Hand-over note: desktop delta robot arm, after the catalogue house visit

The customer sells robots from a catalogue to schools, training labs and small workshops. They want a desktop delta robot arm for teaching and light pick-and-place, about 150 a year.

**Work.**
- The working space is a cylinder 340 mm across and 150 mm high.
- Payload is 0.5 kg including the tool, at an acceleration of 2 m/s².
- Travel speed is 700 mm/s, and it should return to a point within 0.3 mm.
- It runs for whole school days, indoors, at 10 to 35 °C.

**Fitting in.**
- It hangs under the customer's frame of three radial slotted beams, from three M5 points on a 191 mm circle.
- The sectors between those beams are open to 50 mm above the mounting face.
- Everything that moves must stay inside a 500 mm circle.
- The fixed part may hang no more than 120 mm below the frame, so that a class can see the work.
- One teacher lifts it down, so it must weigh under 4 kg.

**Connections.**
- Their adapter gives 12 V and 5 A through a 5.5 × 2.1 mm plug.
- Their lessons run on an Arduino Mega over USB-B.
- Their tools fit a 30 mm round opening with three notches reaching 36 mm across, and lock by turning. Heavy tools add three M3 screws on a 63 mm circle.
- Tools need 12 V at 1 A, or 5 V at 1 A.

**Safety and upkeep.**
- A stop button within reach, away from the arms, must cut the drives and the tool. Releasing it must not restart the robot.
- Fingers must be kept out of the drives.
- A school technician with hex keys must be able to change an arm or a motor without taking the frame of the robot apart.

The maker is a small robotics firm with printers, saws, drills, a lathe, a mill and an electronics bench. Subcontractors do sheet metal, moulding, casting, machining, circuit boards and coating, and motion parts come from the usual catalogues.

## Design

I start with what one shoulder must hold. At the rim of the working space a single arm can end up carrying nearly the whole load. Payload, platform and the lower halves of the rods come to about 0.6 kg. With a 130 mm arm and 2 m/s² on top of gravity, that is 0.6 × 11.8 × 0.13 = 0.92 N m. The arm's own weight adds about 0.1, so I design for 1.0 N m. The slant of the rods changes this from place to place, so it stays an estimate to be tested.

**Reach without running out of joint**

Vertical rails would have to be longer than the 150 mm stroke, and the fixed part may hang only 120 mm below the frame. So the three arms swing from shoulders, 75 mm from the centre line.

The rods are set by sideways tilt. At the rim a rod leans by asin(170 / length). A 250 mm rod would lean 43°. At 315 mm it leans 33°, which a wide-angle rod end with 35° each way can follow. A common M3 rod end tilts only about 15° and is no use here.

With 130 mm arms, 315 mm rods and the platform's joints 35 mm from its centre, the cylinder lies with the platform's balls 223 to 373 mm below the shoulders. Its rim asks for about 44° up and 94° down. I allow 44.6° and 97°. One arm run alone could still force the balls past their tilt, so the controller must limit the platform's place as well as each angle.

Each arm carries two rods with their balls 55 mm apart, which keeps the platform level. The rods are 5.5 mm carbon tube with the ends bonded in on a two-pin jig, so that all six match.

**Torque from a 12 V supply**

A 42 mm stepper rated 0.55 N m at 1.5 A gives 0.44 N m at 1.2 A, where it runs cooler. Driving the arm directly therefore fails. A planetary gearhead with 1° of play would move the elbow 2.3 mm, against a target of 0.3 mm. A toothed belt has no such play.

From 20 teeth to 60 I get 1.32 N m peak. I count on two thirds of that at speed, 0.88, which is too little. From 16 to 60 teeth the ratio is 3.75: 1.65 N m peak and 1.1 at speed. At sixteenth steps the elbow then moves 1.8 / 16 / 3.75 = 0.03°, or 0.07 mm.

At 1.0 N m the belt pulls 1.0 / 0.0191 = 52 N. A 12 mm GT2 belt is allowed about 53 N, and a 6 mm one about half that. Each span is set to 26 N, so at rest the motor shaft feels 2 × 26 × cos 22° = 48 N. The belt runs 11 mm from the motor's face, which makes 0.53 N m about that face, where 28 N at 20 mm (0.56 N m) is allowed. With 1.0 N m on the arm it comes to 52 N and 0.57 N m, which is just over the limit. The motor's maker must still allow that load, or the motor needs a stronger front bearing. To keep the moment this low, the motor sits on a thin steel plate, 3 mm, and the small pulley's hub points outward.

A jack screw in the bracket pushes the motor away from the shoulder, within 1 mm either side of its middle place, so the belt's tension doesn't depend on friction under the motor screws.

**A base that stays together while the drives come out**

A 235 mm disc of 3 mm steel would weigh 1.0 kg and would still need a housing for every shoulder. Three 180 mm lengths of 20 × 20 slotted aluminium profile would weigh 0.58 kg even if they were solid. They form a triangle, joined by three corner blocks that also take the frame's M5 screws.

On each beam sits a drive bracket: a closed sleeve with both shoulder bearings and a tray for the motor. Along the beam, a stop bears on the corner block and the bracket bears on the stop, which places the arm without measuring.

The shoulder shaft slides by hand through two 608 bearings, 18.8 mm between centres. Its collar closes on one inner ring and the large pulley, through a spacer, on the other. With the pulley off, the whole arm draws out. The motor leaves on its plate, 49 mm along the beam and then down.

The upper arm is aluminium tube, 11 × 18 × 1 mm. Its hub is bonded in, and the elbow is dry, held by one cross screw, so a cracked elbow is quickly changed. The hub's tongue is the weak section. A 40 N sideways knock at the elbow puts 40 × 118 / 198 = 24 MPa on its root. Whether printed ASA bears that is open, as the root is a sharp corner. The layers must run along the arm, and the root's strength has to be worked out with that notch and tested before release. If it breaks, hub and tube are changed as one spare part.

**Making 150 sets**

That is 450 of each printed arm part and 150 lids, too few for moulds with deep cross cavities. The plastic parts are printed solid in ASA, since PLA would creep under screws and beside warm motors. Printed holes come out small, so bearing seats are bored, spacer holes reamed and the hub's D-shaped bore broached.

Shafts and spacers are turned from 303 stainless. At each ball joint a steel spacer reaches through the plastic to the nut, so the screw clamps only steel. Motor plates and the socket disc are laser cut from 3 mm mild steel. Liquid thread lock cracks ASA, so the screws that must not loosen have a dry patch.

**Wiring, stop and homing**

The Mega hangs face down from the lid, with a shield of our own below it carrying three plug-in drivers and three relays. A 40 mm fan in a cross wall blows over them. Motor leads rise behind each motor through a plug that is parted before the motor comes out. Switch leads pass through the beam. No built-in cable crosses a joint. A tool plugs into a seven-pin socket on the centre line, and its own lead is tied along one arm.

Supply, USB, rocker and stop button sit in a box on the rear corner, midway between two arms. The stop cuts the 12 V to the drives and the tool. A latch on the shield keeps them off until the controller starts homing again. Motors with open windings would let the platform drop, so while the latch is off, a relay beside each driver takes the motor off it and shorts both windings.

Each arm homes by lifting a microswitch lever. The switch's seat leans 7° toward the arm, so the lever trips before the arm meets the holder. This needs a switch with its trip point 10.7 ± 1.3 mm from its holes.

**Order of assembly**

Inserts, nuts and bearings go in first. Each side is then built on its beam and the three are joined on a flat plate, followed by the socket disc and switch box. Arms, motors and belts go in next, then the lid with its electronics, then rods and platform. The belt covers go on last, one screw each.

**Check against the brief**

- Working space, 340 × 150 mm: met, within the shoulders' range and with 33° of the balls' 35°.
- Payload, 0.5 kg at 2 m/s²: not shown yet. The estimated 1.0 N m is close to the 1.1 I count on, and the belt then pulls 52 N of its 53. The torque must be worked out over the whole cylinder, with the rods' slant, and tested. At 8 m/s² the same sum gives about 1.5 N m, more than the motor gives at speed or the belt is allowed, so the full payload can't be moved that hard.
- Speed, 700 mm/s: possible if the motors keep their torque up to 500°/s, which their curve at 12 V must confirm. Amid the workspace it takes an estimated 360°/s of that. Level travel takes most at the lower rim, where a rod can span 199 mm in plan but only 154 mm along its elbow's swing: 700 × 199 / (130 × 154) = 7.0 rad/s, or about 400°/s. Moves that slant along such a rod would take up to 630°/s, so the controller must slow them there, where they start or end anyway.
- Return within 0.3 mm: to be tested. There are no encoders, so a lost step shows only at the next homing.
- Moving parts inside 500 mm: met, 444 mm with the platform at the rim.
- Rise above the mounting face: met, about 34 mm of the 50.
- Fixed depth of 120 mm: met, 99 mm down to the tool socket.
- Mass under 4 kg: met, 3.5 kg.
- Frame, USB and tool fittings: met, with three M5 points on 191 mm, a USB-B socket, a 30 mm opening with notches 36 mm across, and three M3 threads on 63 mm.
- Tool supply, 12 V or 5 V at 1 A: provided for on the shield, to be tested.
- 12 V, 5 A: to be tested. Three shoulders at full torque and speed give out 3 × 1.1 × 8.7 = 29 W before motor losses, and the tool may take 12 W.
- Whole school days at up to 35 °C: to be tested, above all the motors' heat in their brackets.
- Stop button in reach and away from the arms: met, it faces outward midway between two of them, 60 mm clear of their swing.
- Stop without restart: missed. A program that homes at start-up could free the latch by itself, so the latch must also wait for a start button pressed by hand. I still have to work out the button's place in the switch box, clear of the USB lead that crosses it, the way of its own leads in under the lid, and its plug and its part of the latch on the shield. The model below doesn't have it yet, and the whole circuit is to be proved on the first unit.
- Guarded drives: met, each belt runs under a cover, with a gap of 0.4 mm to the beam that closes its top.
- Changing an arm or a motor: met, the frame stays whole and hex keys are enough in both cases. The rods' joint screws are M3 × 25 socket-head screws with a dry patch, as a cross recess would call for a screwdriver too. A spare arm comes with shaft and elbow fitted, as the elbow's lock nut needs a spanner.

A hazard and a trade-off remain. There are no brakes, so the platform sinks when the current goes off. And the lid is flush with the mounting face, so the robot must come down before it can be opened.

The first can still hurt someone, since pressing the stop may bring the load down on a hand. The relays slow the platform but don't hold it. Nor do they act when a driver shuts itself off in a fault, as the latch then stays on and that motor's windings are open. The drivers' fault signals must drop the latch too, which the circuit doesn't do yet. The speed at which 0.5 kg then sinks has to be tested at the rim too, where one arm carries nearly all of it and its shorted motor may brake too little. If it does, the shoulders need brakes or balancing springs. This test, the fault signals, the start button, the strength of the hub's root and the load on the motor's shaft hold up the robot's release.

design.py (build123d, millimetres) builds the pieces and their assembly, and ends with product, the parts list, where each made piece names the folder of its shop programs. Its other words: bodies: what moves as one, the first standing still; joins: how the copies of a body hold; joints: a tree, each at 0 in the pose drawn; holds_by: the pair that keeps a setting, or hand, or load; loops: pins that close a linkage; couples: gears, screws, belts and cables; followers: pushed along until they touch; cables: drawn only; order: each copy with the way it comes from, and how far; show: about six seconds of the product at work; stands: false if it is held, hung or bolted down; mounted: what a wall, door or bench holds; yearly: how many are made in a year; spec: the ratings, loads, sizes and flows of such a product; drives: what moves each axis; tools: tool points with their payload; tolerances: datums, sizes and fits that matter, by piece. Part 1 of 3:

FILE: design.py
"""Desktop rotary delta robot: three belt-driven shoulders, three parallelograms, one platform."""

import functools
import math

from build123d import *


# ---- Axes. A leg's frame lies on its shoulder: x along the axis toward the belt, -y outward.
LEG_ANGLES = (0, 120, 240)
SHOULDER_R = 75
ARM_LENGTH = 130
ROD_LENGTH = 315
PLATFORM_R = 35
BALL_SPAN = 55
ARM_UP, ARM_DOWN = 44.6, 97  # from the home switch to the controller's limit; it covers 340 across and 150 high
BALL_TILT = 35  # of the wide-angle rod ends; the rim of the workspace takes 33
ROD_LEAN = math.degrees(math.asin((SHOULDER_R + ARM_LENGTH - PLATFORM_R) / ROD_LENGTH))
PLATFORM_DROP = ROD_LENGTH * math.cos(math.radians(ROD_LEAN))

# ---- Holes and pockets for standard fasteners
M3_CLEAR, M5_CLEAR = 3.4, 5.5
M3_HEAD_BORE, M3_SINK_D = 6.2, 6.72
NUT_AF, NUT_H = 5.5, 2.4
NUT_SLOT_W, NUT_SLOT_T = 5.8, 2.7
M2_INSERT_D, M2_INSERT_L = 3, 3
M3_INSERT_D, M3_INSERT_L = 4, 4
WASHER_T, WASHER_BORE = 0.5, 7.4
LEAD_IN = 0.5
TIE_R, TIE_T, TIE_W = 2.5, 1.5, 3.2  # tunnels for cable ties 2.5 wide

# ---- Side beam: 20 x 20 profile with slots of 6, for M5 and M3 slot nuts
BEAM, BEAM_LENGTH = 20, 180
BEAM_Y, BEAM_Z = 2, 33
BEAM_TOP, BEAM_BOTTOM = BEAM_Z + BEAM / 2, BEAM_Z - BEAM / 2
BEAM_FRONT, BEAM_BACK = BEAM_Y - BEAM / 2, BEAM_Y + BEAM / 2
BEAM_EDGE_R, BEAM_FILLET, BEAM_CORE_D = 1.5, 0.4, 4.2
SLOT_W, SLOT_LIP, SLOT_ROOM, SLOT_DEPTH, SLOT_WEB = 6.2, 1.8, 11, 6.1, 1.5
LEAD_HOLE_D = 4.5  # the switch's lead passes through the beam
FLANGE = 4.6
FLANGE_TOP = BEAM_TOP + FLANGE
TOP_Z = 67
SLIP = 0.4

# ---- Corner block. Its radii count from the robot's centre line, its x along the beam.
CORNER_END_X, CORNER_TIP_X = 60, 91.2
CORNER_FLANK_LEAN, CORNER_FACE_LEAN, CORNER_EDGE_R, CORNER_END_R = 43, 28, 1.2, 2.5
CORNER_SCREW_XS, CORNER_BORE_D = (68, 85.5), 13
MOUNT_R = 95.5
MOUNT_BORE_D, MOUNT_BORE_L = 10, 9.4  # three M5 x 40 go up through the blocks into slot nuts in the user's frame
LID_SCREW_R = 75
LUG_W, LUG_H = 11, 8  # carries the lid

# ---- Belt drive: GT2, 16 and 60 teeth, closed belt of 156 x 12 with six teeth in mesh
# Each span is set to 26 N (plucked, it rings at 580 Hz). It then stays taut, and under its working 53 N, up to 1 N m at the shoulder,
# and pulls with 48 N at 11 mm from the motor's face: 0.53 N m, where the motor allows 28 N at 20 mm.
BELT_PITCH, BELT_W, BELT_T, PITCH_LINE = 2, 12, 0.8, 0.254
SMALL_TEETH, LARGE_TEETH = 16, 60
RATIO = LARGE_TEETH / SMALL_TEETH
MOTOR_Y = 37.3
PULLEY_TRACK, PULLEY_FLANGE, PULLEY_HUB_L, PULLEY_GAP = BELT_W + 1, 1, 5, 0.5
SMALL_FLANGE_D, LARGE_FLANGE_D, LARGE_HUB_D = 13, 42, 20
SMALL_SCREW_L, LARGE_SCREW_L = 4, 5

# ---- Motor: NEMA 17, four M3 on a square of 31, pilot 22
MOTOR_W, MOTOR_L, MOTOR_CORNER = 42.3, 48, 4
MOTOR_HOLES, MOTOR_PILOT_D = 31, 22
MOTOR_SHAFT_D, MOTOR_SHAFT_L, MOTOR_FLAT = 5, 23, 2
MOTOR_FACE_X = 33
HOLDING_TORQUE, RATED_AMPS, SET_AMPS = 0.55, 1.5, 1.2
GROMMET_W, GROMMET_L, GROMMET_H, GROMMET_SETBACK = 6, 4, 1.6, 4  # the leads leave a side of the rear cap, which is turned upward
GROMMET_SLOT_W = 9  # lets grommet and leads through the bracket's sleeve
MOTOR_LEAD_Y, MOTOR_LEAD_Z, LEAD_PITCH = 48, 10, 2  # where the leads come down the tray's end wall and turn into their plug
LEAD_PLUG_Y, LEAD_PLUG_L, LEAD_PLUG_W, LEAD_PLUG_T = 36, 12, 10, 4.5  # parts the motor from the harness
LEAD_PLUG_END_W, PLUG_PRESS = 8, 0.04
TENSION_TRAVEL = 1  # each way, in the plate's slots
JACK_SCREW_X, JACK_SCREW_Z, JACK_SCREW_L, JACK_NUT_Y, JACK_MOUTH_Y = 21.5, -13, 16, 8, -3  # a set screw pushes the motor against the belt's pull

# ---- Drive bracket, motor plate and belt cover
TRAY_X, BRACKET_X, COVER_X = -21.4, 7, 58.4
STEEL_T = 3
SEAM_X = MOTOR_FACE_X + STEEL_T
PLATE_SCREWS, PLATE_BORE = [(9, -14), (9, 14), (-7, 14)], 14
SLEEVE_WALL, SLEEVE_EDGE_R = 5, 1.5
SLEEVE_FRONT, SLEEVE_BACK = BEAM_FRONT - SLEEVE_WALL, BEAM_BACK + SLEEVE_WALL
NOSE_R, NOSE_CREASE_Z = 16, 19
DRUM_R, SHELL = 24, 2
BOX_HALF, BOX_CORNER_R, BOX_HEEL_Y = 23.4, 4, 19.5
BOX_END_Y = MOTOR_Y + BOX_HALF + TENSION_TRAVEL
BRACKET_SCREW_X, STOP_SCREW_X = 21.5, 47.5  # stop and cover are two pieces, parted along the drum's crease
COVER_TOP, COVER_SLIDE = BEAM_BOTTOM - SLIP, 21  # so that cover and plate slide off under the beam and the corner block
STOP_NOSE_W = 8  # reaches the corner block
COVER_POST_D, HUB_RELIEF = 7.4, 0.8
TAB_W, TAB_T, TAB_L = 8, 3, 2.6  # keys the cover to the motor plate
TAB_Y = BOX_END_Y - STEEL_T - (TAB_T + SLIP) / 2
LEAD_PLUG_X = TRAY_X + LEAD_PLUG_T / 2
RISER_Y, RISER_W = 24, 9  # the harness rises from the plug in a groove of the tray's end wall

# ---- The tool's socket points down on the centre line, in a steel disc that ties the three brackets together
TOOL_SOCKET_D, DISC_D = 12, 42
DISC_SCREW, DISC_BOSS_D, DISC_BOSS_H = (11.5, BOX_END_Y + 4), 8, 8

# ---- Shoulder shaft in two 608 bearings. Nothing is bonded: collar and pulley hold the bearings against their steps
SHAFT_D, SHAFT_PLAY = 8, 0.01  # it slides through the bearings by hand
HUB_FLAT, PULLEY_FLAT = 2.5, 3.3
COLLAR_D, CENTRE_DEPTH = 11, 1.8
SHAFT_START_X, SHAFT_END_X = -17.5, 56
BEARING_OD, BEARING_W, BEARING_RING_D, BEARING_STEP_D = 22, 7, 12.5, 19
BEARING_SEAT_D, BEARING_SUNK = 21.91, 0.2
BEARING_XS = (BRACKET_X, MOTOR_FACE_X - BEARING_SUNK - BEARING_W)
SHAFT_SPACER_D, SHAFT_SPACER_BORE, PULLEY_SPACER_L = 11.5, 8.1, BEARING_SUNK + STEEL_T + PULLEY_GAP
BEARING_END_PLAY = 0.05  # of each; the spacer between the inner rings is short by so much, so that pushing the pulley home takes out the play and no more
BEARING_SPACER_L = BEARING_XS[1] - BEARING_XS[0] - BEARING_W - 2 * BEARING_END_PLAY
BELT_X = SEAM_X + PULLEY_GAP + PULLEY_FLANGE + PULLEY_TRACK / 2

# ---- Upper arm, hub and elbow
TUBE_W, TUBE_H, TUBE_WALL, TUBE_LENGTH, TUBE_EDGE_R = 11, 18, 1, 100, 0.5  # an aluminium tube
TUBE_START, CROSS_SCREW, CROSS_HOLE_D = 12, 15, 3.2
TONGUE_L, TONGUE_PLAY = 23, 0.3  # epoxy fills the play round the hub's tongue, so that hub and tube are one spare part
RIB_W, RIB_SPAN, RIB_PRESS, ELBOW_SIDE_PLAY = 1.4, 4.4, 0.08, 0.1  # the elbow's tongue is dry: crush ribs take up the play, and the cross screw clamps its sides
HUB_R, HUB_X0, HUB_X1 = 11.7, -16.5, TUBE_W / 2
HUB_SCREW_XS, HUB_SEAT_Z, HUB_HOLE_Z = (-11.5, -0.5), -8.2, 9.4  # two cross screws from below draw flat onto flat
HUB_PRESS = 0.03  # the shaft is tapped into the hub's D-shaped bore, which has no play
BOSS_W = 38.6
ELBOW_DEPTH, ELBOW_CORNER_R, ELBOW_EDGE_R = 14, 4.5, 4
ELBOW_NUT_X = 9
STEM_L = ARM_LENGTH - TUBE_START - TUBE_LENGTH

# ---- Rods and ball joints
ROD_D, ROD_BORE, ROD_CHAMFER = 5.5, 3.5, 0.4  # carbon fibre tube; the rod ends' shanks are bonded into its bore on a two-pin jig
EYE_D, EYE_W, EYE_RACE_W, EYE_NECK, EYE_SHANK = 11.5, 4.4, 2.8, 8.5, 10
BALL_D, BALL_W = 8, 6.8
ROD_TUBE_L = ROD_LENGTH - 2 * EYE_NECK
BALL_SPACER_D, BALL_SPACER_BORE = 4.2, 3.1  # sleeves on the M3 joint screws
SPACER_FOOT_D, SPACER_FOOT_T = 6.5, 1  # sunk in the plastic
SPIGOT_BORE, SPIGOT_PRESS = 4.5, 0.03  # an inner spacer's spigot runs through the plastic to the nut, so that the screw clamps only steel
SPACER_NECK_L = (BALL_SPAN - BALL_W - BOSS_W) / 2
OUTER_SPACER_L = 2.2
JOINT_HEAD_X = (BALL_SPAN + BALL_W) / 2 + OUTER_SPACER_L

# ---- Platform, from the plane of its balls
PLATE_BOTTOM, PLATE_T = -11.6, 4.6
BOSS_R, BOSS_END_R, BOSS_FOOT_R, BOSS_BEND_Z, BOSS_BEND_R = 6.3, 2.5, 2, -3, 8
FLANK_R, FLANK_FILLET = 29, 20
OPENING_D, NOTCH_D, NOTCH_FROM, NOTCH_TO = 30, 36, -32, 18  # a tool's lugs pass the notches and turn under the plate
# A rib 1.1 high on each sprung lug runs in a track under the plate: up a ramp, over a crest, and into a seat against the track's end
TRACK_R, TRACK_W, TRACK_DEPTH, TRACK_CREST, TRACK_RAMP_L = 17.2, 2, 1.2, 0.6, 4
TRACK_CREST_AT, TRACK_END = 44, 60
TOOL_CIRCLE = 63  # three M3 threads under the bosses lock a heavy tool
PLATFORM_NUT_X, PLATFORM_TIE_Z = 12, -2.4
SHOULDER_Z = PLATFORM_DROP - PLATE_BOTTOM

# ---- Home switch (20 x 10 lever microswitch, holes 9.5 apart) and its holder
SWITCH_HOLE_Z, SWITCH_HOLES = 38.2, 9.5
SWITCH_L, SWITCH_T, SWITCH_H, SWITCH_HOLE_DOWN = 20, 6.4, 10.2, 2.9
SWITCH_TAGS, TAG_W, TAG_L = 8.2, 2, 3.5  # solder tags on the switch's base
HOLDER_W, HOLDER_D, HOLDER_GAP, HOLDER_TOP = 36, 12, 2, 46.2
SWITCH_X = BRACKET_X - HOLDER_W / 2
HOLDER_KEY_W, HOLDER_KEY_L = 6, 1  # two keys in the beam's slot set the holder's height
HOLDER_CREASE_Z, HOLDER_FOOT = 32.8, 1.2  # the crease stops the arm half a degree past home, before the switch's plunger bottoms
HOLDER_SCREWS, HOLDER_GRIP, HOLDER_BORE = 28.4, 5, 5.9
SWITCH_BACK_Y = BEAM_FRONT - HOLDER_GAP
SWITCH_TRIP, SWITCH_TRIP_BAND = 10.7, 1.3  # from the holes to the lever's tip, as in the ZF DB series; a switch that trips nearer its body won't do
SWITCH_LEAN = 7  # its seat leans toward the rising arm, which so presses the lever past the trip point before it meets the crease
LEVER_PIVOT = (-8.6, -8)
LEVER_L, LEVER_W, LEVER_DROOP, LEVER_SWING = 18.2, 4.4, 11, 17
PLUNGER_X, PLUNGER_W = 6, 2.4

# ---- Lid. Its sizes count from the centre line; each side has its own face, step and recess.
LID_CORNER_R, LID_FACE_R, LID_RECESS_R, LID_BAY_R = 80.5, 63.5, 57.7, 73.5
LID_STEP_XS, LID_BAY_X = (5.5, 20, 23), -59
LID_WALL, LID_ROOF, LID_CHAMFER, LID_EDGE_R = 2, 2.4, 0.8, 1.2
LID_BOTTOM = BEAM_TOP + 0.2
LID_SEAT = 3.4
POST_TIP_D, POST_ROOT_D = 6.6, 8  # carry the controller
VENT_Z = 56
SUPPLY_NOTCH_X, SUPPLY_NOTCH_W = -54.5, 4  # lets the supply leads in over the beam
VENT_W, VENT_H = 2.4, 12  # inlets on one side of the fan's wall, outlets on the other
FACE_VENT_XS, RECESS_VENT_XS, BAY_VENT_XS, INLET_XS = range(-9, 17, 5), range(28, 54, 5), range(-47, -23, 5), range(32, 54, 5)

# ---- Switch box on the rear corner, midway between two arms and 60 mm clear of their swing
SWITCH_BOX_D, SWITCH_BOX_BOTTOM, SWITCH_BOX_WALL, SWITCH_BOX_EDGE_R = 42, 10.6, 2, 3
WING_END_X, WING_SCREW_X, WING_BOTTOM, WING_TOP = 72, 79, 24, 37.6
STOP_D, STOP_Z, STOP_BEZEL_H, STOP_STROKE, STOP_TAGS, STOP_DEPTH = 16, 24, 9, 3, 8.5, 27
SOCKET_SETBACK, JACK_Z, USB_SOCKET_Z = 20, 22, 40
JACK_D, USB_SCREWS, USB_SOCKET_L, USB_LEAD_D, LEAD_SLOT_W = 8, 26, 22, 4, 4.8
ROCKER_SETBACK, ROCKER_Z = 15, 23
USB_PLUG_OUT, USB_PLUG_TAIL = 10.5, 27  # the angled plug on the controller leads along the beam, behind the arm's highest swing

# ---- Fan (40 x 10, holes 32 apart) on a wall across the lid; it blows over the drivers and between the boards
FAN_W, FAN_T, FAN_HOLES, FAN_BORE = 40, 10, 32, 38
FAN_X, FAN_Y, FAN_Z = 12, -6, 44.4
FAN_WALL, FAN_LUG = 4, 5

# ---- Controller (Arduino Mega outline) and shield, hung from the lid
BOARD_T = 1.6
MEGA_L, MEGA_W = 101.6, 53.34
MEGA_CORNER = (-51, -67)
MEGA_BACK_Z = 60.4
MEGA_HOLES = [(13.97, 2.54), (15.24, 50.8), (96.52, 2.54), (90.17, 50.8)]
HEADER_PITCH, HEADER_PINS, HEADER_H = 2.54, 8, 8.5
HEADER_STARTS = [(27.94, 2.54), (50.8, 2.54), (45.72, 50.8), (23.876, 50.8)]
TAIL_L, TAIL_D = 1.8, 1.8  # the headers' solder joints on the controller's back
USB_V, USB_W, USB_H, USB_PROUD = 38.1, 12, 11, 6.3
STANDOFF_L = 12
SHIELD_START, SHIELD_END, SHIELD_LOW, SHIELD_HIGH, SHIELD_CORNER_R = 10, 100.6, -1.5, 57, 4
DRIVER_AT = [(61, 23), (81, 23), (41, 23)]
RELAY_AT = [(u, 8.2) for u, _ in DRIVER_AT]  # between the drivers and a row of header pins
MOTOR_PLUG_AT = [(u, 37.2) for u, _ in DRIVER_AT]
SWITCH_PLUG_AT = [(u, 44.4) for u, _ in DRIVER_AT]
TOOL_PLUG_AT, TOOL_WAYS = (15.5, 24), 7
FAN_PLUG_AT = (79, 52.4)
SUPPLY_PITCH, SUPPLY_PLUG_H, SUPPLY_PLUG_AT = 3.96, 16.5, (94.4, 42)
SUPPLY_PLUS, SUPPLY_MINUS = ((SUPPLY_PLUG_AT[0] + s * SUPPLY_PITCH / 2, SUPPLY_PLUG_AT[1]) for s in (-1, 1))
PLUG_PITCH, PLUG_H = 2.5, 9.8

UP = (Align.CENTER, Align.CENTER, Align.MIN)
DOWN = (Align.CENTER, Align.CENTER, Align.MAX)
COVER_SCREW, *MOTOR_SCREWS = [(MOTOR_Y + a * MOTOR_HOLES / 2, b * MOTOR_HOLES / 2) for a, b in ((-1, -1), (-1, 1), (1, 1), (1, -1))]
FAN_SCREWS = [(FAN_Y + s * FAN_HOLES / 2, FAN_Z - FAN_HOLES / 2) for s in (-1, 1)]


def turned(x, y, angle):
    """A point of the plan, turned about the centre line."""
    c, s = math.cos(math.radians(angle)), math.sin(math.radians(angle))
    return x * c - y * s, x * s + y * c


def across(x):
    """The plane square to the shoulder axis at x; its own x is the leg's y."""
    return Plane.YZ.offset(x)


def facing(y):
    """The plane that faces outward at y; its own y is the leg's z."""
    return Plane.XZ.offset(-y)


def span(x0, x1, y0, y1):
    """A rectangle between these limits."""
    return outline([(x0, y0), (x1, y0), (x1, y1), (x0, y1)])


def outline(points):
    """A face bounded by straight lines through the points."""
    face = Face(Wire.make_polygon(points))
    return face if face.normal_at().Z > 0 else Face(Wire.make_polygon(points[::-1]))


def ring(points):
    """The section through (radius, z) points, ready to revolve about z."""
    return Plane.XZ * outline(points)


def tangent_point(point, radius, way):
    """Where a line from the point touches a circle about the origin."""
    angle = math.atan2(point[1], point[0]) + way * math.acos(radius / math.hypot(*point))
    return radius * math.cos(angle), radius * math.sin(angle)


def tie_tunnel(place):
    """The section of a tunnel round the place's z, which lies in a face and along the cable."""
    return place * Plane.XZ.location * span(TIE_R, TIE_R + TIE_T, -TIE_W / 2, TIE_W / 2)


# ============================================================ Frame

def beam_corners():
    """The profile's outline as (y, z, radius), once round."""
    half, floor = BEAM / 2, BEAM / 2 - SLOT_DEPTH
    web = SLOT_WEB / math.sqrt(2)
    flank = [(SLOT_W / 2, half), (SLOT_W / 2, half - SLOT_LIP), (SLOT_ROOM / 2, half - SLOT_LIP),
             (SLOT_ROOM / 2, SLOT_ROOM / 2 + web), (floor - web, floor)]
    side = [(half, half, BEAM_EDGE_R), *((a, b, BEAM_FILLET) for a, b in flank), *((-a, b, BEAM_FILLET) for a, b in flank[::-1])]
    return [(*turned(a, b, 90 * k), r) for k in range(4) for a, b, r in side]


@functools.cache
def beam_section():
    with BuildSketch() as section:
        Polygon(*[c[:2] for c in beam_corners()], align=None)
        outer = section.vertices().filter_by(lambda v: min(abs(v.X), abs(v.Y)) > BEAM / 2 - 0.01)
        fillet(section.vertices() - outer, BEAM_FILLET)
        fillet(section.vertices().filter_by(lambda v: min(abs(v.X), abs(v.Y)) > BEAM / 2 - 0.01), BEAM_EDGE_R)
        Circle(BEAM_CORE_D / 2, mode=Mode.SUBTRACT)
    return section.sketch


def make_side_beam():
    with BuildPart() as beam:
        extrude(Plane.YZ * beam_section(), BEAM_LENGTH / 2, both=True)
        with Locations(Plane.XZ * Pos(SWITCH_X, 0)):
            Cylinder(LEAD_HOLE_D / 2, BEAM, mode=Mode.SUBTRACT)
    return beam.part


def corner_point(x, y):
    """A point at the end of a beam (x along it, y from the shoulder), seen from the corner's mounting hole."""
    a, b = turned(x, y - SHOULDER_R, -60)
    return a, b + MOUNT_R


def corner_plan(*points):
    half = [corner_point(*p) for p in points]
    return outline(half + [(-a, b) for a, b in half[::-1]])


CORNER_SCREWS = [(s * corner_point(x, BEAM_Y)[0], corner_point(x, BEAM_Y)[1]) for x in CORNER_SCREW_XS for s in (1, -1)]
LUG_Y = MOUNT_R - LID_SCREW_R


def make_corner_block():
    """Lies on two beams and fills the angle between their ends, which butt against it."""
    foot = corner_plan((CORNER_TIP_X, BEAM_FRONT), (CORNER_END_X, BEAM_FRONT), (CORNER_END_X, BEAM_BACK))
    tip_x, tip_y = corner_point(CORNER_TIP_X, BEAM_FRONT)
    slopes = [(tip_x, -60, CORNER_FLANK_LEAN), (-tip_x, 60, CORNER_FLANK_LEAN), (0, 0, CORNER_FACE_LEAN)]
    end, back = BEAM_LENGTH / 2, BEAM_BACK + SLIP / 2
    wedge = corner_plan((CORNER_TIP_X, BEAM_FRONT), (end, BEAM_FRONT), (end, back), (CORNER_END_X + 2, back))
    with BuildPart() as block:
        extrude(Pos(0, 0, BEAM_TOP) * foot, TOP_Z - BEAM_TOP)
        ends = block.edges().filter_by(Axis.Z).sort_by(Axis.X)
        fillet([ends[0], ends[-1]], CORNER_END_R)
        for x, turn, lean in slopes:
            split(bisect_by=Plane(Pos(x, tip_y, FLANGE_TOP) * Rot(0, 0, turn) * Rot(90 - lean, 0, 0)), keep=Keep.BOTTOM)
        fillet(block.edges().filter_by(lambda e: e.center().Z > FLANGE_TOP + 1 and e.center().Y < 0 and abs(e.center().X) < -tip_x), CORNER_EDGE_R)
        extrude(Pos(0, 0, BEAM_BOTTOM) * wedge, BEAM)
        with BuildSketch(Plane.XY.offset(FLANGE_TOP)):
            with Locations((0, LUG_Y / 2)):
                SlotCenterToCenter(LUG_Y, LUG_W, rotation=90)
        extrude(amount=-LUG_H)
        with Locations(*[(x, y, FLANGE_TOP) for x, y in CORNER_SCREWS]):
            Cylinder(CORNER_BORE_D / 2, TOP_Z, align=UP, mode=Mode.SUBTRACT)
            Cylinder(M5_CLEAR / 2, FLANGE, align=DOWN, mode=Mode.SUBTRACT)
        with Locations((0, 0, BEAM_BOTTOM)):
            Cylinder(MOUNT_BORE_D / 2, MOUNT_BORE_L, align=UP, mode=Mode.SUBTRACT)
            Cylinder(M5_CLEAR / 2, TOP_Z, align=UP, mode=Mode.SUBTRACT)
        with Locations((0, LUG_Y, FLANGE_TOP)):
            Cylinder(M3_INSERT_D / 2, LUG_H, align=DOWN, mode=Mode.SUBTRACT)
    return block.part


CORNER_FACE_X, CORNER_FACE_Y = (abs(v) * s for v, s in zip(corner_point(CORNER_TIP_X, BEAM_FRONT), (1, -1)))
PANEL_Y = CORNER_FACE_Y - SWITCH_BOX_D
SOCKET_Y = PANEL_Y + SOCKET_SETBACK
STOP_PANEL = facing(PANEL_Y).location * Pos(0, STOP_Z)
USB_PANEL, JACK_PANEL = (Plane((-CORNER_FACE_X, SOCKET_Y, z), x_dir=along, z_dir=(-1, 0, 0)).location for z, along in ((USB_SOCKET_Z, (0, 1, 0)), (JACK_Z, (0, 0, 1))))
ROCKER_PANEL = Plane((CORNER_FACE_X, PANEL_Y + ROCKER_SETBACK, ROCKER_Z), x_dir=(0, 0, 1), z_dir=(1, 0, 0)).location


def make_switch_box():
    """Bears on the rear corner block, and bolts to both beams by its wings. The stop button faces out; rocker and sockets are in its sides."""
    wall, root_x = SWITCH_BOX_WALL, CORNER_TIP_X + SLEEVE_WALL * math.sqrt(3)
    wing = outline([corner_point(*p) for p in ((CORNER_TIP_X, BEAM_FRONT), (WING_END_X, BEAM_FRONT), (WING_END_X, SLEEVE_FRONT), (root_x, SLEEVE_FRONT))])
    wing_screw = Plane((*corner_point(WING_SCREW_X, BEAM_FRONT), BEAM_Z), z_dir=(*turned(0, -1, -60), 0))
    with BuildPart() as box:
        extrude(Pos(0, 0, WING_BOTTOM) * wing, WING_TOP - WING_BOTTOM)
        with Locations(wing_screw):
            Cylinder(M5_CLEAR / 2, SLEEVE_WALL, align=UP, mode=Mode.SUBTRACT)
        mirror(about=Plane.YZ)
        with BuildSketch(facing(CORNER_FACE_Y)) as section:
            add(span(-CORNER_FACE_X, CORNER_FACE_X, SWITCH_BOX_BOTTOM, FLANGE_TOP))
            fillet(section.vertices(), SWITCH_BOX_EDGE_R)
        extrude(amount=SWITCH_BOX_D)
        chamfer(box.edges().group_by(Axis.Y)[0], LID_CHAMFER)
        with BuildSketch(facing(CORNER_FACE_Y)) as room:
            add(span(wall - CORNER_FACE_X, CORNER_FACE_X - wall, SWITCH_BOX_BOTTOM + wall, FLANGE_TOP - wall))
        extrude(amount=SWITCH_BOX_D - wall, mode=Mode.SUBTRACT)
        # Openings: 16 mm button with its key, rocker of 19 x 13, M8 supply socket, USB-B socket
        with BuildSketch(STOP_PANEL):
            Circle((STOP_D + SLIP) / 2)
            with Locations((0, STOP_D / 2)):
                Rectangle(2, 2.4)
        with BuildSketch(ROCKER_PANEL):
            Rectangle(19.2, 12.9)
        with BuildSketch(JACK_PANEL):
            Circle((JACK_D + SLIP) / 2)
        with BuildSketch(USB_PANEL):
            Rectangle(USB_W, USB_H - 2)
            with GridLocations(USB_SCREWS, 0, 2, 1):
                Circle(M3_CLEAR / 2)
        with Locations(USB_PANEL), GridLocations(USB_SCREWS, 0, 2, 1):
            Cylinder(M3_HEAD_BORE / 2, BEAM, align=UP, mode=Mode.SUBTRACT)
        # The leads are laid into a slot that is open toward the corner block
        with BuildSketch(across(CORNER_FACE_X)):
            with Locations((CORNER_FACE_Y, USB_SOCKET_Z)):
                SlotCenterToCenter(2 * (CORNER_FACE_Y - SOCKET_Y), LEAD_SLOT_W)
        extrude(amount=-wall, mode=Mode.SUBTRACT)
    return box.part


def lid_corners():
    """The lid's plan, side by side."""
    on_corner = lambda r: (LID_CORNER_R - r * math.sin(math.radians(30))) / math.cos(math.radians(30))
    bay_root = (LID_CORNER_R + LID_BAY_X * math.cos(math.radians(30))) / math.sin(math.radians(30))
    points = []
    for angle, step in zip(LEG_ANGLES, LID_STEP_XS):
        if angle == LEG_ANGLES[2]:
            side = [(LID_BAY_X, bay_root), (LID_BAY_X, LID_BAY_R), (step, LID_BAY_R)]
        else:
            side = [(-on_corner(LID_FACE_R), LID_FACE_R), (step, LID_FACE_R)]
        side += [(step, LID_RECESS_R), (on_corner(LID_RECESS_R), LID_RECESS_R)]
        points += [turned(x, -r, angle) for x, r in side]
    return points


LID_SCREWS = [turned(0, -LID_SCREW_R, a + 60) for a in LEG_ANGLES]
MEGA_POSTS = [turned(MEGA_CORNER[0] + v, MEGA_CORNER[1] + u, LEG_ANGLES[2]) for u, v in MEGA_HOLES]


def make_lid():
    """Covers the electronics and carries them and their fan; its bay takes the controller's end with the USB socket."""
    plan = outline(lid_corners())
    room = Face(plan.outer_wire().offset_2d(-LID_WALL, kind=Kind.INTERSECTION))
    roof, post_r = TOP_Z - LID_ROOF, M3_HEAD_BORE / 2 + 1.8
    bay, rear = Rot(0, 0, LEG_ANGLES[2]), Rot(0, 0, LEG_ANGLES[1])
    with BuildPart() as lid:
        extrude(Pos(0, 0, LID_BOTTOM) * plan, TOP_Z - LID_BOTTOM)
        fillet(lid.edges().filter_by(Axis.Z), LID_EDGE_R)
        chamfer(lid.edges().group_by(Axis.Z)[-1], LID_CHAMFER)
        extrude(Pos(0, 0, LID_BOTTOM) * room, roof - LID_BOTTOM, dir=(0, 0, 1), mode=Mode.SUBTRACT)
        with Locations(*[(x, y, FLANGE_TOP) for x, y in LID_SCREWS]):
            Cylinder(post_r, roof - FLANGE_TOP, align=UP)
        with Locations(*[Rot(0, 0, a + 60) * Pos(0, -LID_SCREW_R - post_r / 2, FLANGE_TOP) for a in LEG_ANGLES]):
            Box(2 * post_r, post_r, roof - FLANGE_TOP, align=UP)
        with Locations(*[(x, y, FLANGE_TOP + LID_SEAT) for x, y in LID_SCREWS]):
            Cylinder(M3_HEAD_BORE / 2, TOP_Z, align=UP, mode=Mode.SUBTRACT)
            Cylinder(M3_CLEAR / 2, LID_SEAT, align=DOWN, mode=Mode.SUBTRACT)
        with Locations(*[(x, y, MEGA_BACK_Z) for x, y in MEGA_POSTS]):
            Cone(POST_TIP_D / 2, POST_ROOT_D / 2, roof - MEGA_BACK_Z, align=UP)
            Cylinder(M3_INSERT_D / 2, M3_INSERT_L + 1, align=UP, mode=Mode.SUBTRACT)
        # Two posts stand in a row of the controller's header, and are slotted for its solder joints
        with Locations(*[Pos(x, y, MEGA_BACK_Z) * bay for x, y in MEGA_POSTS[1::2]]):
            Box(TAIL_D + 2 * SLIP, POST_ROOT_D, TAIL_L + SLIP, align=UP, mode=Mode.SUBTRACT)
        # The fan's wall parts the inlet from the outlet; the fan's top lies behind two lugs
        extrude(bay * Pos(0, 0, FLANGE_TOP + SLIP) * span(FAN_X - LID_WALL, FAN_X, LID_WALL / 2 - LID_BAY_R, LID_CORNER_R - LID_WALL / 2), roof - FLANGE_TOP - SLIP)
        with BuildSketch(bay * across(FAN_X).location):
            add(span(FAN_Y - FAN_W / 2 - 1, FAN_Y + FAN_W / 2 + 1, FAN_Z - FAN_W / 2, roof))
        extrude(amount=-FAN_WALL)
        with BuildSketch(bay * across(FAN_X).location):
            with Locations((FAN_Y, FAN_Z)):
                Circle(FAN_BORE / 2 - 1)
            with Locations(*FAN_SCREWS):
                Circle(M3_INSERT_D / 2)
        extrude(amount=-FAN_WALL, mode=Mode.SUBTRACT)
        with Locations(*[bay * Pos(FAN_X + FAN_T + (SLIP + LID_WALL) / 2, y, roof) for y, _ in FAN_SCREWS]):
            Box(LID_WALL, FAN_LUG, FAN_LUG, align=DOWN)
        # Notches in the skirt for the corner lugs, the brackets and one screw head
        with Locations(*[Rot(0, 0, a + 60) * Pos(0, -LID_CORNER_R, FLANGE_TOP) for a in LEG_ANGLES]):
            Box(LUG_W + 1, LUG_W, FLANGE, align=DOWN, mode=Mode.SUBTRACT)
        for side in (rear, bay):
            extrude(side * facing(SLEEVE_BACK - SHOULDER_R + SLIP).location * span(BRACKET_X - SLIP, SEAM_X, BEAM_TOP, FLANGE_TOP + SLIP), BEAM, mode=Mode.SUBTRACT)
        with Locations(bay * Pos(BRACKET_SCREW_X, BEAM_Y - SHOULDER_R, FLANGE_TOP)):
            Cylinder(5, 5.5, align=UP, mode=Mode.SUBTRACT)
        # Openings: USB-B plug, supply leads, vents
        usb_x, usb_z = MEGA_CORNER[0] + USB_V, MEGA_BACK_Z - BOARD_T
        with BuildSketch(bay * facing(-LID_BAY_R).location):
            add(span(usb_x - USB_W / 2 - 0.5, usb_x + USB_W / 2 + 0.5, BEAM_TOP, usb_z + 0.5))
            add(span(SUPPLY_NOTCH_X - SUPPLY_NOTCH_W / 2, SUPPLY_NOTCH_X + SUPPLY_NOTCH_W / 2, BEAM_TOP, FLANGE_TOP))
        extrude(amount=-LID_WALL, mode=Mode.SUBTRACT)
        for side, r, xs in ((rear, LID_FACE_R, FACE_VENT_XS), (rear, LID_RECESS_R, RECESS_VENT_XS), (bay, LID_BAY_R, BAY_VENT_XS), (bay, LID_RECESS_R, INLET_XS)):
            with BuildSketch(side * facing(-r).location):
                with Locations(*[(x, VENT_Z) for x in xs]):
                    SlotOverall(VENT_H, VENT_W, rotation=90)
            extrude(amount=-LID_WALL, mode=Mode.SUBTRACT)
    return lid.part


# ============================================================ Drive unit

@functools.cache
def bracket_outline():
    """Side view of a drive bracket: sleeve round the beam, motor box and the bearings' nose."""
    crease, heel = (SLEEVE_FRONT, NOSE_CREASE_Z), (BOX_HEEL_Y, -BOX_HALF)
    with BuildSketch() as side:
        add(span(SLEEVE_FRONT, SLEEVE_BACK, NOSE_CREASE_Z, FLANGE_TOP))
        fillet(side.vertices().group_by(Axis.Y)[-1], SLEEVE_EDGE_R)
        add(span(BOX_HEEL_Y, BOX_END_Y, -BOX_HALF, BOX_HALF))
        fillet(side.vertices().group_by(Axis.X)[-1], BOX_CORNER_R)
        Circle(NOSE_R)
        add(outline([crease, tangent_point(crease, NOSE_R, 1), tangent_point(heel, NOSE_R, -1), heel, (BOX_HEEL_Y, BOX_HALF)]))
        add(span(BEAM_FRONT, BEAM_BACK + SLIP, BEAM_BOTTOM - SLIP, BEAM_TOP), mode=Mode.SUBTRACT)
    return side.sketch


@functools.cache
def saddle_outline():
    """What straddles the beam above the drum."""
    with BuildSketch() as side:
        add(span(SLEEVE_FRONT, SLEEVE_BACK, BEAM_BOTTOM, FLANGE_TOP))
        fillet(side.vertices().group_by(Axis.Y)[-1], SLEEVE_EDGE_R)
        add(span(SLEEVE_FRONT, BEAM_FRONT, 0, BEAM_BOTTOM))
        add(span(BEAM_FRONT, BEAM_BACK + SLIP, 0, BEAM_TOP), mode=Mode.SUBTRACT)
        Circle(DRUM_R + SLIP, mode=Mode.SUBTRACT)
        fillet(side.vertices().sort_by(Axis.Y)[0], 0.3)
    return side.sketch


@functools.cache
def drum_outline():
    """Side view of the motor plate and the belt cover."""
    with BuildSketch() as side:
        add(span(0, BOX_END_Y, -BOX_HALF, COVER_TOP))
        fillet(side.vertices().group_by(Axis.X)[-1], BOX_CORNER_R)
        Circle(DRUM_R)
        add(span(-DRUM_R, DRUM_R, COVER_TOP, DRUM_R + 1), mode=Mode.SUBTRACT)
    return side.sketch


@functools.cache
def motor_pocket():
    half = BOX_HALF - SHELL
    near = MOTOR_Y - half - TENSION_TRAVEL
    with BuildSketch() as pocket:
        add(span(near, BOX_END_Y - SHELL, -half, half))
        chamfer(pocket.vertices().group_by(Axis.X)[0], MOTOR_CORNER)
        fillet(pocket.vertices().group_by(Axis.X)[-1], BOX_CORNER_R - SHELL)
    return pocket.sketch


def tab_section(play):
    return span(TAB_Y - TAB_T / 2 - play, TAB_Y + TAB_T / 2 + play, -TAB_W / 2 - play, TAB_W / 2 + play)


def nut_slot(length):
    """The section of a slot for an M3 nut; it is open toward +y, and its end seats the nut on the origin."""
    corner = NUT_SLOT_W / math.sqrt(3)
    return outline([(0, -corner), (NUT_SLOT_W / 2, -corner / 2), (NUT_SLOT_W / 2, length), (-NUT_SLOT_W / 2, length), (-NUT_SLOT_W / 2, -corner / 2)])


def make_drive_bracket():
    """Slides onto the beam and holds both shoulder bearings. The motor lies in its sleeve and tray, which are open toward the cover."""
    side, saddle, pocket = bracket_outline(), saddle_outline(), motor_pocket()
    tray = side & span(BOX_HEEL_Y, BOX_END_Y, -BOX_HALF, BOX_CORNER_R + SHELL - BOX_HALF)
    wall_x = MOTOR_FACE_X - MOTOR_L - SLIP
    low, high = (MOTOR_LEAD_Z + s * (LEAD_PLUG_END_W + SLIP) / 2 for s in (-1, 1))
    with BuildPart() as bracket:
        extrude(across(BRACKET_X) * side, MOTOR_FACE_X - BRACKET_X)
        extrude(across(MOTOR_FACE_X) * saddle, STEEL_T)
        extrude(across(TRAY_X) * tray, BRACKET_X - TRAY_X)
        extrude(across(wall_x) * pocket, MOTOR_FACE_X - wall_x, mode=Mode.SUBTRACT)
        extrude(across(BRACKET_X) * span(MOTOR_Y - GROMMET_SLOT_W / 2, MOTOR_Y + GROMMET_SLOT_W / 2, 0, BOX_HALF), MOTOR_FACE_X - BRACKET_X, mode=Mode.SUBTRACT)
        # The tray's end wall has a seat for the motor's plug, and grooves for its lead and for the harness
        extrude(across(TRAY_X) * pocket, wall_x - TRAY_X)
        with BuildSketch(across(TRAY_X)):
            with Locations((LEAD_PLUG_Y, MOTOR_LEAD_Z)):
                Rectangle(LEAD_PLUG_W - PLUG_PRESS, LEAD_PLUG_W - PLUG_PRESS)
            add(span(RISER_Y, MOTOR_LEAD_Y, low, high))
            add([span(y - RISER_W / 2, y + RISER_W / 2, low, BOX_HALF) for y in (RISER_Y, MOTOR_LEAD_Y)])
        extrude(amount=SLIP + LEAD_PLUG_T, mode=Mode.SUBTRACT)
        with BuildSketch(Plane.XY.offset(-BOX_HALF)):
            with Locations(DISC_SCREW):
                Circle(DISC_BOSS_D / 2)
                Rectangle(DISC_BOSS_D, DISC_SCREW[1] - BOX_END_Y + SHELL, align=(Align.CENTER, Align.MAX))
        extrude(amount=DISC_BOSS_H)
        with Locations((*DISC_SCREW, -BOX_HALF)):
            Cylinder(M3_INSERT_D / 2, M3_INSERT_L + 2, align=UP, mode=Mode.SUBTRACT)
        with Locations(*[across(MOTOR_FACE_X) * Pos(*at) for at in PLATE_SCREWS]):
            Cylinder(M3_INSERT_D / 2, M3_INSERT_L + 2, align=DOWN, mode=Mode.SUBTRACT)
        # The jack screw goes in under the nose, through a nut that is pushed up into a slot
        with Locations(facing(MOTOR_Y) * Pos(JACK_SCREW_X, JACK_SCREW_Z)):
            Cylinder(M3_CLEAR / 2, MOTOR_Y + NOSE_R, align=UP, mode=Mode.SUBTRACT)
        extrude(facing(JACK_MOUTH_Y) * span(JACK_SCREW_X - M3_CLEAR / 2, JACK_SCREW_X + M3_CLEAR / 2, -BOX_HALF, JACK_SCREW_Z), NOSE_R, mode=Mode.SUBTRACT)
        extrude(facing(JACK_NUT_Y) * Pos(JACK_SCREW_X, JACK_SCREW_Z) * Rot(0, 0, 180) * nut_slot(BOX_HALF), -NUT_SLOT_T, mode=Mode.SUBTRACT)
        # Seats for two 608 bearings, each with a step for the outer ring; a drift through one pushes the other out
        seat, step = BEARING_SEAT_D / 2, BEARING_STEP_D / 2
        first, second = BEARING_XS[0] + BEARING_W, BEARING_XS[1]
        bore = ring([(0, BRACKET_X), (seat + LEAD_IN, BRACKET_X), (seat, BRACKET_X + LEAD_IN), (seat, first), (step, first),
                     (step, second), (seat, second), (seat, MOTOR_FACE_X - LEAD_IN), (seat + LEAD_IN, MOTOR_FACE_X), (0, MOTOR_FACE_X)])
        revolve(across(0) * bore, Axis.X, mode=Mode.SUBTRACT)
        with Locations((BRACKET_SCREW_X, BEAM_Y, BEAM_TOP), facing(BEAM_FRONT) * Pos(BRACKET_SCREW_X, BEAM_Z)):
            Cylinder(M5_CLEAR / 2, SLEEVE_WALL, align=UP, mode=Mode.SUBTRACT)
    return bracket.part


@functools.cache
def motor_plate_blank():
    with BuildSketch() as blank:
        add(drum_outline())
        Circle(PLATE_BORE / 2, mode=Mode.SUBTRACT)
        with Locations((MOTOR_Y, 0)):
            SlotCenterToCenter(2 * TENSION_TRAVEL, MOTOR_PILOT_D + SLIP, mode=Mode.SUBTRACT)
        with Locations(*MOTOR_SCREWS):
            SlotCenterToCenter(2 * TENSION_TRAVEL, M3_CLEAR, mode=Mode.SUBTRACT)
        add(tab_section(SLIP / 2), mode=Mode.SUBTRACT)
    return blank.sketch


def make_motor_plate():
    """Carries the motor in slots and spreads its heat. It is thin, so that the belt runs close to the motor's bearing."""
    blank = motor_plate_blank()
    with BuildPart() as plate:
        extrude(blank, STEEL_T)
        with Locations(*[(*at, STEEL_T) for at in PLATE_SCREWS]):
            CounterSinkHole(M3_CLEAR / 2, M3_SINK_D / 2, counter_sink_angle=90)
        with Locations((*COVER_SCREW, STEEL_T)):
            Hole(1.5)  # tapped M3
    return plate.part


DISC_SCREWS = [turned(DISC_SCREW[0], DISC_SCREW[1] - SHOULDER_R, a) for a in LEG_ANGLES]


@functools.cache
def socket_disc_blank():
    with BuildSketch() as blank:
        Circle(DISC_D / 2)
        Circle((TOOL_SOCKET_D + SLIP) / 2, mode=Mode.SUBTRACT)
        with Locations(*DISC_SCREWS):
            Circle(M3_CLEAR / 2 + SLIP, mode=Mode.SUBTRACT)
    return blank.sketch


def make_socket_disc():
    blank = socket_disc_blank()
    with BuildPart() as disc:
        extrude(blank, STEEL_T)
    return disc.part


def make_bracket_stop():
    """Straddles the beam above the belt cover. Its nose bears on the corner block and the bracket on it, which sets the arm's place along the beam."""
    saddle = saddle_outline()
    with BuildPart() as stop:
        extrude(across(SEAM_X) * saddle, COVER_X - SEAM_X)
        extrude(across(COVER_X) * span(BEAM_BACK - STOP_NOSE_W, BEAM_BACK, BEAM_TOP, FLANGE_TOP), CORNER_END_X - COVER_X)
        with Locations((STOP_SCREW_X, BEAM_Y, BEAM_TOP)):
            Cylinder(M5_CLEAR / 2, FLANGE, align=UP, mode=Mode.SUBTRACT)
    return stop.part


def pulley_radius(teeth):
    return teeth * BELT_PITCH / math.tau - PITCH_LINE


@functools.cache
def belt_loop(beyond):
    """All that the belt encloses, and so much more."""
    large, small = pulley_radius(LARGE_TEETH) + beyond, pulley_radius(SMALL_TEETH) + beyond
    sin = (large - small) / MOTOR_Y
    cos = math.sqrt(1 - sin * sin)
    with BuildSketch() as loop:
        Circle(large)
        with Locations((MOTOR_Y, 0)):
            Circle(small)
        add(outline([(large * sin, -large * cos), (MOTOR_Y + small * sin, -small * cos), (MOTOR_Y + small * sin, small * cos), (large * sin, large * cos)]))
    return loop.sketch


def make_belt_cover():
    """Held by a tab and by one screw through its post; the beam closes its top."""
    post_y, post_z = COVER_SCREW
    half, floor_x = BOX_HALF - SHELL, COVER_X - SHELL
    clear_x = BELT_X + PULLEY_TRACK / 2 + PULLEY_FLANGE + 1
    post_half, slot_half = COVER_POST_D / 2, M3_CLEAR / 2
    side = drum_outline()
    with BuildPart() as cover:
        extrude(across(SEAM_X) * side, COVER_X - SEAM_X)
        with BuildSketch(across(SEAM_X)) as room:
            add(span(0, BOX_END_Y - SHELL, -half, COVER_TOP - SHELL))
            fillet(room.vertices().group_by(Axis.X)[-1], BOX_CORNER_R - SHELL)
            with Locations((post_y, post_z)):
                Circle(post_half, mode=Mode.SUBTRACT)
            add(span(post_y - post_half, post_y + post_half, -half, post_z), mode=Mode.SUBTRACT)
            Circle(DRUM_R - SHELL)
            add(span(BEAM_FRONT + 1, -BEAM_FRONT, 0, BEAM_BOTTOM))
        extrude(amount=floor_x - SEAM_X, mode=Mode.SUBTRACT)
        extrude(across(SEAM_X) * belt_loop(BELT_T + 1), clear_x - SEAM_X, mode=Mode.SUBTRACT)
        extrude(across(SEAM_X) * span(post_y - slot_half, post_y + slot_half, post_z, 0), clear_x - SEAM_X, mode=Mode.SUBTRACT)
        with Locations(across(floor_x)):
            Cylinder(LARGE_HUB_D / 2 + 2, HUB_RELIEF, align=UP, mode=Mode.SUBTRACT)
        with Locations(across(floor_x) * Pos(MOTOR_Y, 0)):
            Cylinder(SMALL_FLANGE_D / 2 + 2, HUB_RELIEF, align=UP, mode=Mode.SUBTRACT)
        extrude(across(floor_x) * span(TAB_Y, BOX_END_Y - SHELL, -TAB_W / 2, TAB_W / 2), SEAM_X - floor_x)
        extrude(across(floor_x) * tab_section(0), SEAM_X - TAB_L - floor_x)
        chamfer(cover.edges().group_by(Axis.X)[0], LEAD_IN)
        with Locations(across(SEAM_X) * Pos(post_y, post_z)):
            Cylinder(M3_CLEAR / 2, COVER_X - SEAM_X, align=UP, mode=Mode.SUBTRACT)
    return cover.part

def shaft_profile():
    """(radius, z) along the shoulder shaft, from the hub's end; z is the leg's x."""
    hub, seat, collar = (SHAFT_D + HUB_PRESS) / 2, (SHAFT_D - SHAFT_PLAY) / 2, COLLAR_D / 2
    return [(hub - 1, SHAFT_START_X), (hub, SHAFT_START_X + 1), (hub, HUB_X1), (collar, HUB_X1), (collar, BRACKET_X),
            (seat, BRACKET_X), (seat, SHAFT_END_X - LEAD_IN), (seat - LEAD_IN, SHAFT_END_X)]


SHAFT_FLATS = [(SHAFT_START_X, HUB_X1 - 1, HUB_FLAT), (BELT_X + PULLEY_TRACK / 2, SHAFT_END_X, PULLEY_FLAT)]


def make_shoulder_shaft():
    with BuildPart() as shaft:
        revolve(ring([(0, SHAFT_START_X), *shaft_profile(), (CENTRE_DEPTH * math.tan(math.radians(30)), SHAFT_END_X), (0, SHAFT_END_X - CENTRE_DEPTH)]), Axis.Z)
        for start, end, flat in SHAFT_FLATS:
            extrude(Pos(0, 0, start) * span(-SHAFT_D, SHAFT_D, -SHAFT_D, -flat), end - start, mode=Mode.SUBTRACT)
        with Locations(*[Plane.XZ * Pos(0, x) for x in HUB_SCREW_XS]):
            Cylinder(1.5, SHAFT_D + 1, mode=Mode.SUBTRACT)
    return shaft.part


def shaft_spacer(length):
    """Bears on a bearing's inner ring only."""
    with BuildPart() as spacer:
        Cylinder(SHAFT_SPACER_D / 2, length, align=UP)
        Hole(SHAFT_SPACER_BORE / 2)
    return spacer.part


def make_bearing_spacer():
    return shaft_spacer(BEARING_SPACER_L)


def make_pulley_spacer():
    return shaft_spacer(PULLEY_SPACER_L)


# The back of the holder's front wall, between the switch's holes; its z points outward
SWITCH_SEAT = facing(SWITCH_BACK_Y - SWITCH_T).location * Pos(0, SWITCH_HOLE_Z) * Rot(-SWITCH_LEAN, 0, 0)


def make_switch_holder():
    """Bolts to the beam's outer slot, against the bracket. The switch looks out through the sloping underside, and its tags stand free in the open top."""
    front = BEAM_FRONT - HOLDER_D
    switch_top = SWITCH_HOLE_Z + SWITCH_HOLE_DOWN
    side = outline([(BEAM_FRONT, BEAM_BOTTOM), (BEAM_FRONT, BEAM_TOP), (front, HOLDER_TOP), (front, HOLDER_CREASE_Z), (BEAM_FRONT - HOLDER_FOOT, BEAM_BOTTOM)])
    half = SWITCH_L / 2 + SLIP
    with BuildPart() as holder:
        extrude(Plane.YZ * side, HOLDER_W / 2, both=True)
        fillet(holder.faces().sort_by(Axis.Z)[-1].edges().filter_by(Plane.YZ), 1.5)
        extrude(facing(BEAM_FRONT) * span(-HOLDER_W / 2, HOLDER_W / 2, BEAM_Z - HOLDER_KEY_W / 2, BEAM_Z + HOLDER_KEY_W / 2), -HOLDER_KEY_L)
        chamfer(holder.edges().filter_by(Axis.X).group_by(Axis.Y)[-1], 0.3)
        extrude(SWITCH_SEAT * span(-half, half, SWITCH_HOLE_DOWN - SWITCH_H - 1.5, SWITCH_H), -HOLDER_D, mode=Mode.SUBTRACT)
        extrude(facing(SWITCH_BACK_Y + 0.8) * span(-half, half, BEAM_BOTTOM, switch_top - SWITCH_H + 0.5), HOLDER_D, mode=Mode.SUBTRACT)
        with Locations(facing(BEAM_FRONT - HOLDER_GRIP) * Pos(0, BEAM_Z)):
            with GridLocations(HOLDER_SCREWS, 0, 2, 1):
                Cylinder(HOLDER_BORE / 2, HOLDER_D, align=UP, mode=Mode.SUBTRACT)
                Cylinder(M3_CLEAR / 2, HOLDER_GRIP + HOLDER_KEY_L, align=DOWN, mode=Mode.SUBTRACT)
        with Locations(SWITCH_SEAT):
            with GridLocations(SWITCH_HOLES, 0, 2, 1):
                Cylinder(M2_INSERT_D / 2, M2_INSERT_L, align=UP, mode=Mode.SUBTRACT)
                Cylinder(1.3, HOLDER_D, align=UP, mode=Mode.SUBTRACT)
    return holder.part


# ============================================================ Arm, rods and platform

@functools.cache
def tongue(ribbed):
    """Plugs into the arm tube from y = 0 toward +y, with a lead-in and the cross screw's hole."""
    width, height = TUBE_W - 2 * TUBE_WALL, TUBE_H - 2 * TUBE_WALL
    crest, foot = (height + RIB_PRESS) / 2, (height - TONGUE_PLAY) / 2
    rib = [(0, crest), (TONGUE_L - 3, crest), (TONGUE_L - 1, foot)]
    with BuildPart(mode=Mode.PRIVATE) as plug:
        with BuildSketch(Plane.XZ):
            RectangleRounded(width - (ELBOW_SIDE_PLAY if ribbed else TONGUE_PLAY), 2 * foot, 0.6)
        extrude(amount=-TONGUE_L)
        chamfer(plug.edges().group_by(Axis.Y)[-1], LEAD_IN)
        if ribbed:
            with BuildSketch(across(-RIB_SPAN / 2), across(RIB_SPAN / 2)):
                add(outline(rib + [(y, -z) for y, z in rib[::-1]]))
            extrude(amount=RIB_W / 2, both=True)
        with Locations(Plane.YZ * Pos(CROSS_SCREW, 0)):
            Cylinder(M3_CLEAR / 2, TUBE_W, mode=Mode.SUBTRACT)
    return plug.part


def make_arm_hub():
    plug = tongue(ribbed=False)
    with BuildPart() as hub:
        with BuildSketch(across(HUB_X0)):
            Circle(HUB_R)
        extrude(amount=HUB_X1 - HUB_X0)
        extrude(across(-TUBE_W / 2) * span(-TUBE_START, 0, -TUBE_H / 2, TUBE_H / 2), TUBE_W)
        add(Pos(0, -TUBE_START, 0) * Rot(0, 0, 180) * plug)
        # The bore's flat matches the shaft's; a round mouth leads it in
        with BuildSketch(across(HUB_X0)):
            Circle(SHAFT_D / 2)
            add(span(-SHAFT_D, SHAFT_D, -SHAFT_D, -HUB_FLAT), mode=Mode.SUBTRACT)
        extrude(amount=HUB_X1 - HUB_X0, mode=Mode.SUBTRACT)
        revolve(across(HUB_X1) * ring([(0, 0), (SHAFT_D / 2 + LEAD_IN, 0), (SHAFT_D / 2 - 0.1, -1.6), (HUB_FLAT - 0.1, -2.4), (0, -2.4)]), Axis.X, mode=Mode.SUBTRACT)
        with Locations(*[(x, 0, HUB_SEAT_Z) for x in HUB_SCREW_XS]):
            Cylinder(WASHER_BORE / 2, HUB_R, align=DOWN, mode=Mode.SUBTRACT)
            Cylinder(M3_CLEAR / 2, HUB_HOLE_Z - HUB_SEAT_Z, align=UP, mode=Mode.SUBTRACT)
    return hub.part


def make_upper_arm():
    with BuildPart() as arm:
        with BuildSketch(Plane.XZ):
            RectangleRounded(TUBE_W, TUBE_H, TUBE_EDGE_R)
            Rectangle(TUBE_W - 2 * TUBE_WALL, TUBE_H - 2 * TUBE_WALL, mode=Mode.SUBTRACT)
        extrude(amount=TUBE_LENGTH / 2, both=True)
        with Locations(Plane.YZ):
            with GridLocations(TUBE_LENGTH - 2 * CROSS_SCREW, 0, 2, 1):
                Cylinder(CROSS_HOLE_D / 2, TUBE_W, mode=Mode.SUBTRACT)
    return arm.part


def spigot_length(nut_x):
    """From a spacer's foot to its nut; the spigot's end stands just inside the nut's slot."""
    return BOSS_W / 2 - SPACER_FOOT_T - nut_x - NUT_H


@functools.cache
def joint_bores(nut_x):
    """What two ball joints take out of a boss: screw holes, seats for the spacers' feet and spigots, and nut slots from above."""
    seat_x = BOSS_W / 2 - SPACER_FOOT_T
    with BuildPart(mode=Mode.PRIVATE) as bores:
        extrude(across(nut_x + NUT_H / 2) * nut_slot(TUBE_H), NUT_SLOT_T / 2, both=True)
        with Locations(across(seat_x)):
            Cylinder(M3_CLEAR / 2, seat_x - 6, align=DOWN)
            Cylinder(SPIGOT_BORE / 2, spigot_length(nut_x), align=DOWN)
            Cone(SPIGOT_BORE / 2, SPIGOT_BORE / 2 + 0.3, 0.3, align=DOWN)
            Cylinder(SPACER_FOOT_D / 2 + 0.15, 2 * SPACER_FOOT_T, align=UP)
        mirror(about=Plane.YZ)
    return bores.part


def make_elbow_block():
    plug, bores = tongue(ribbed=True), joint_bores(ELBOW_NUT_X)
    with BuildPart() as elbow:
        with BuildSketch(Plane.XY.offset(-TUBE_H / 2)) as plan:
            Rectangle(BOSS_W, ELBOW_DEPTH)
            add(span(-TUBE_W / 2, TUBE_W / 2, 0, STEM_L))
            fillet(plan.vertices().filter_by(lambda v: v.Y < STEM_L - 1), ELBOW_CORNER_R)
        extrude(amount=TUBE_H)
        fillet(elbow.edges().filter_by(lambda e: abs(e.center().Z) > TUBE_H / 2 - 0.01 and e.center().Y < STEM_L - 0.01), ELBOW_EDGE_R)
        add(Pos(0, STEM_L, 0) * plug)
        add(bores, mode=Mode.SUBTRACT)
        under = Plane.XZ * Pos(0, -TUBE_H / 2)
        revolve(tie_tunnel(under), Axis(under), mode=Mode.SUBTRACT)
    return elbow.part


def ball_stud(nut_x):
    """Slim, so that the rod can tilt. Its foot seats in the boss at z = 0, and its spigot is pressed through to the nut."""
    with BuildPart() as spacer:
        Cylinder((SPIGOT_BORE + SPIGOT_PRESS) / 2, spigot_length(nut_x), align=DOWN)
        chamfer(spacer.edges().group_by(Axis.Z)[0], 0.15)
        Cylinder(SPACER_FOOT_D / 2, SPACER_FOOT_T, align=UP)
        Cylinder(BALL_SPACER_D / 2, SPACER_FOOT_T + SPACER_NECK_L, align=UP)
        Hole(BALL_SPACER_BORE / 2)
    return spacer.part


def make_inner_spacer():
    return ball_stud(ELBOW_NUT_X)


def make_platform_spacer():
    return ball_stud(PLATFORM_NUT_X)


def make_outer_spacer():
    """Keeps the screw's head clear of the tilting eye."""
    with BuildPart() as spacer:
        Cylinder(BALL_SPACER_D / 2, OUTER_SPACER_L, align=UP)
        Hole(BALL_SPACER_BORE / 2)
    return spacer.part


@functools.cache
def platform_boss():
    bores = joint_bores(PLATFORM_NUT_X)
    with BuildPart(mode=Mode.PRIVATE) as boss:
        with BuildSketch(Plane.YZ) as section:
            add(outline([(BOSS_R, 0), (-BOSS_R, 0), (-BOSS_R, BOSS_BEND_Z), (0, PLATE_BOTTOM), (BOSS_R, PLATE_BOTTOM)]))
            fillet(section.vertices().group_by(Axis.Y)[1], BOSS_BEND_R)
            Circle(BOSS_R)
        extrude(amount=BOSS_W / 2, both=True)
        rims = boss.edges().filter_by(lambda e: abs(e.center().X) > BOSS_W / 2 - 0.01 and e.bounding_box().max.Z > -0.01)
        fillet(rims, BOSS_END_R)
        with BuildSketch(Plane.YZ * Pos(BOSS_R, PLATE_BOTTOM + PLATE_T)):
            add(span(0, BOSS_FOOT_R, 0, BOSS_FOOT_R))
            with Locations((BOSS_FOOT_R, BOSS_FOOT_R)):
                Circle(BOSS_FOOT_R, mode=Mode.SUBTRACT)
        extrude(amount=BOSS_W / 2 - BOSS_END_R, both=True)
        add(bores, mode=Mode.SUBTRACT)
    return boss.part
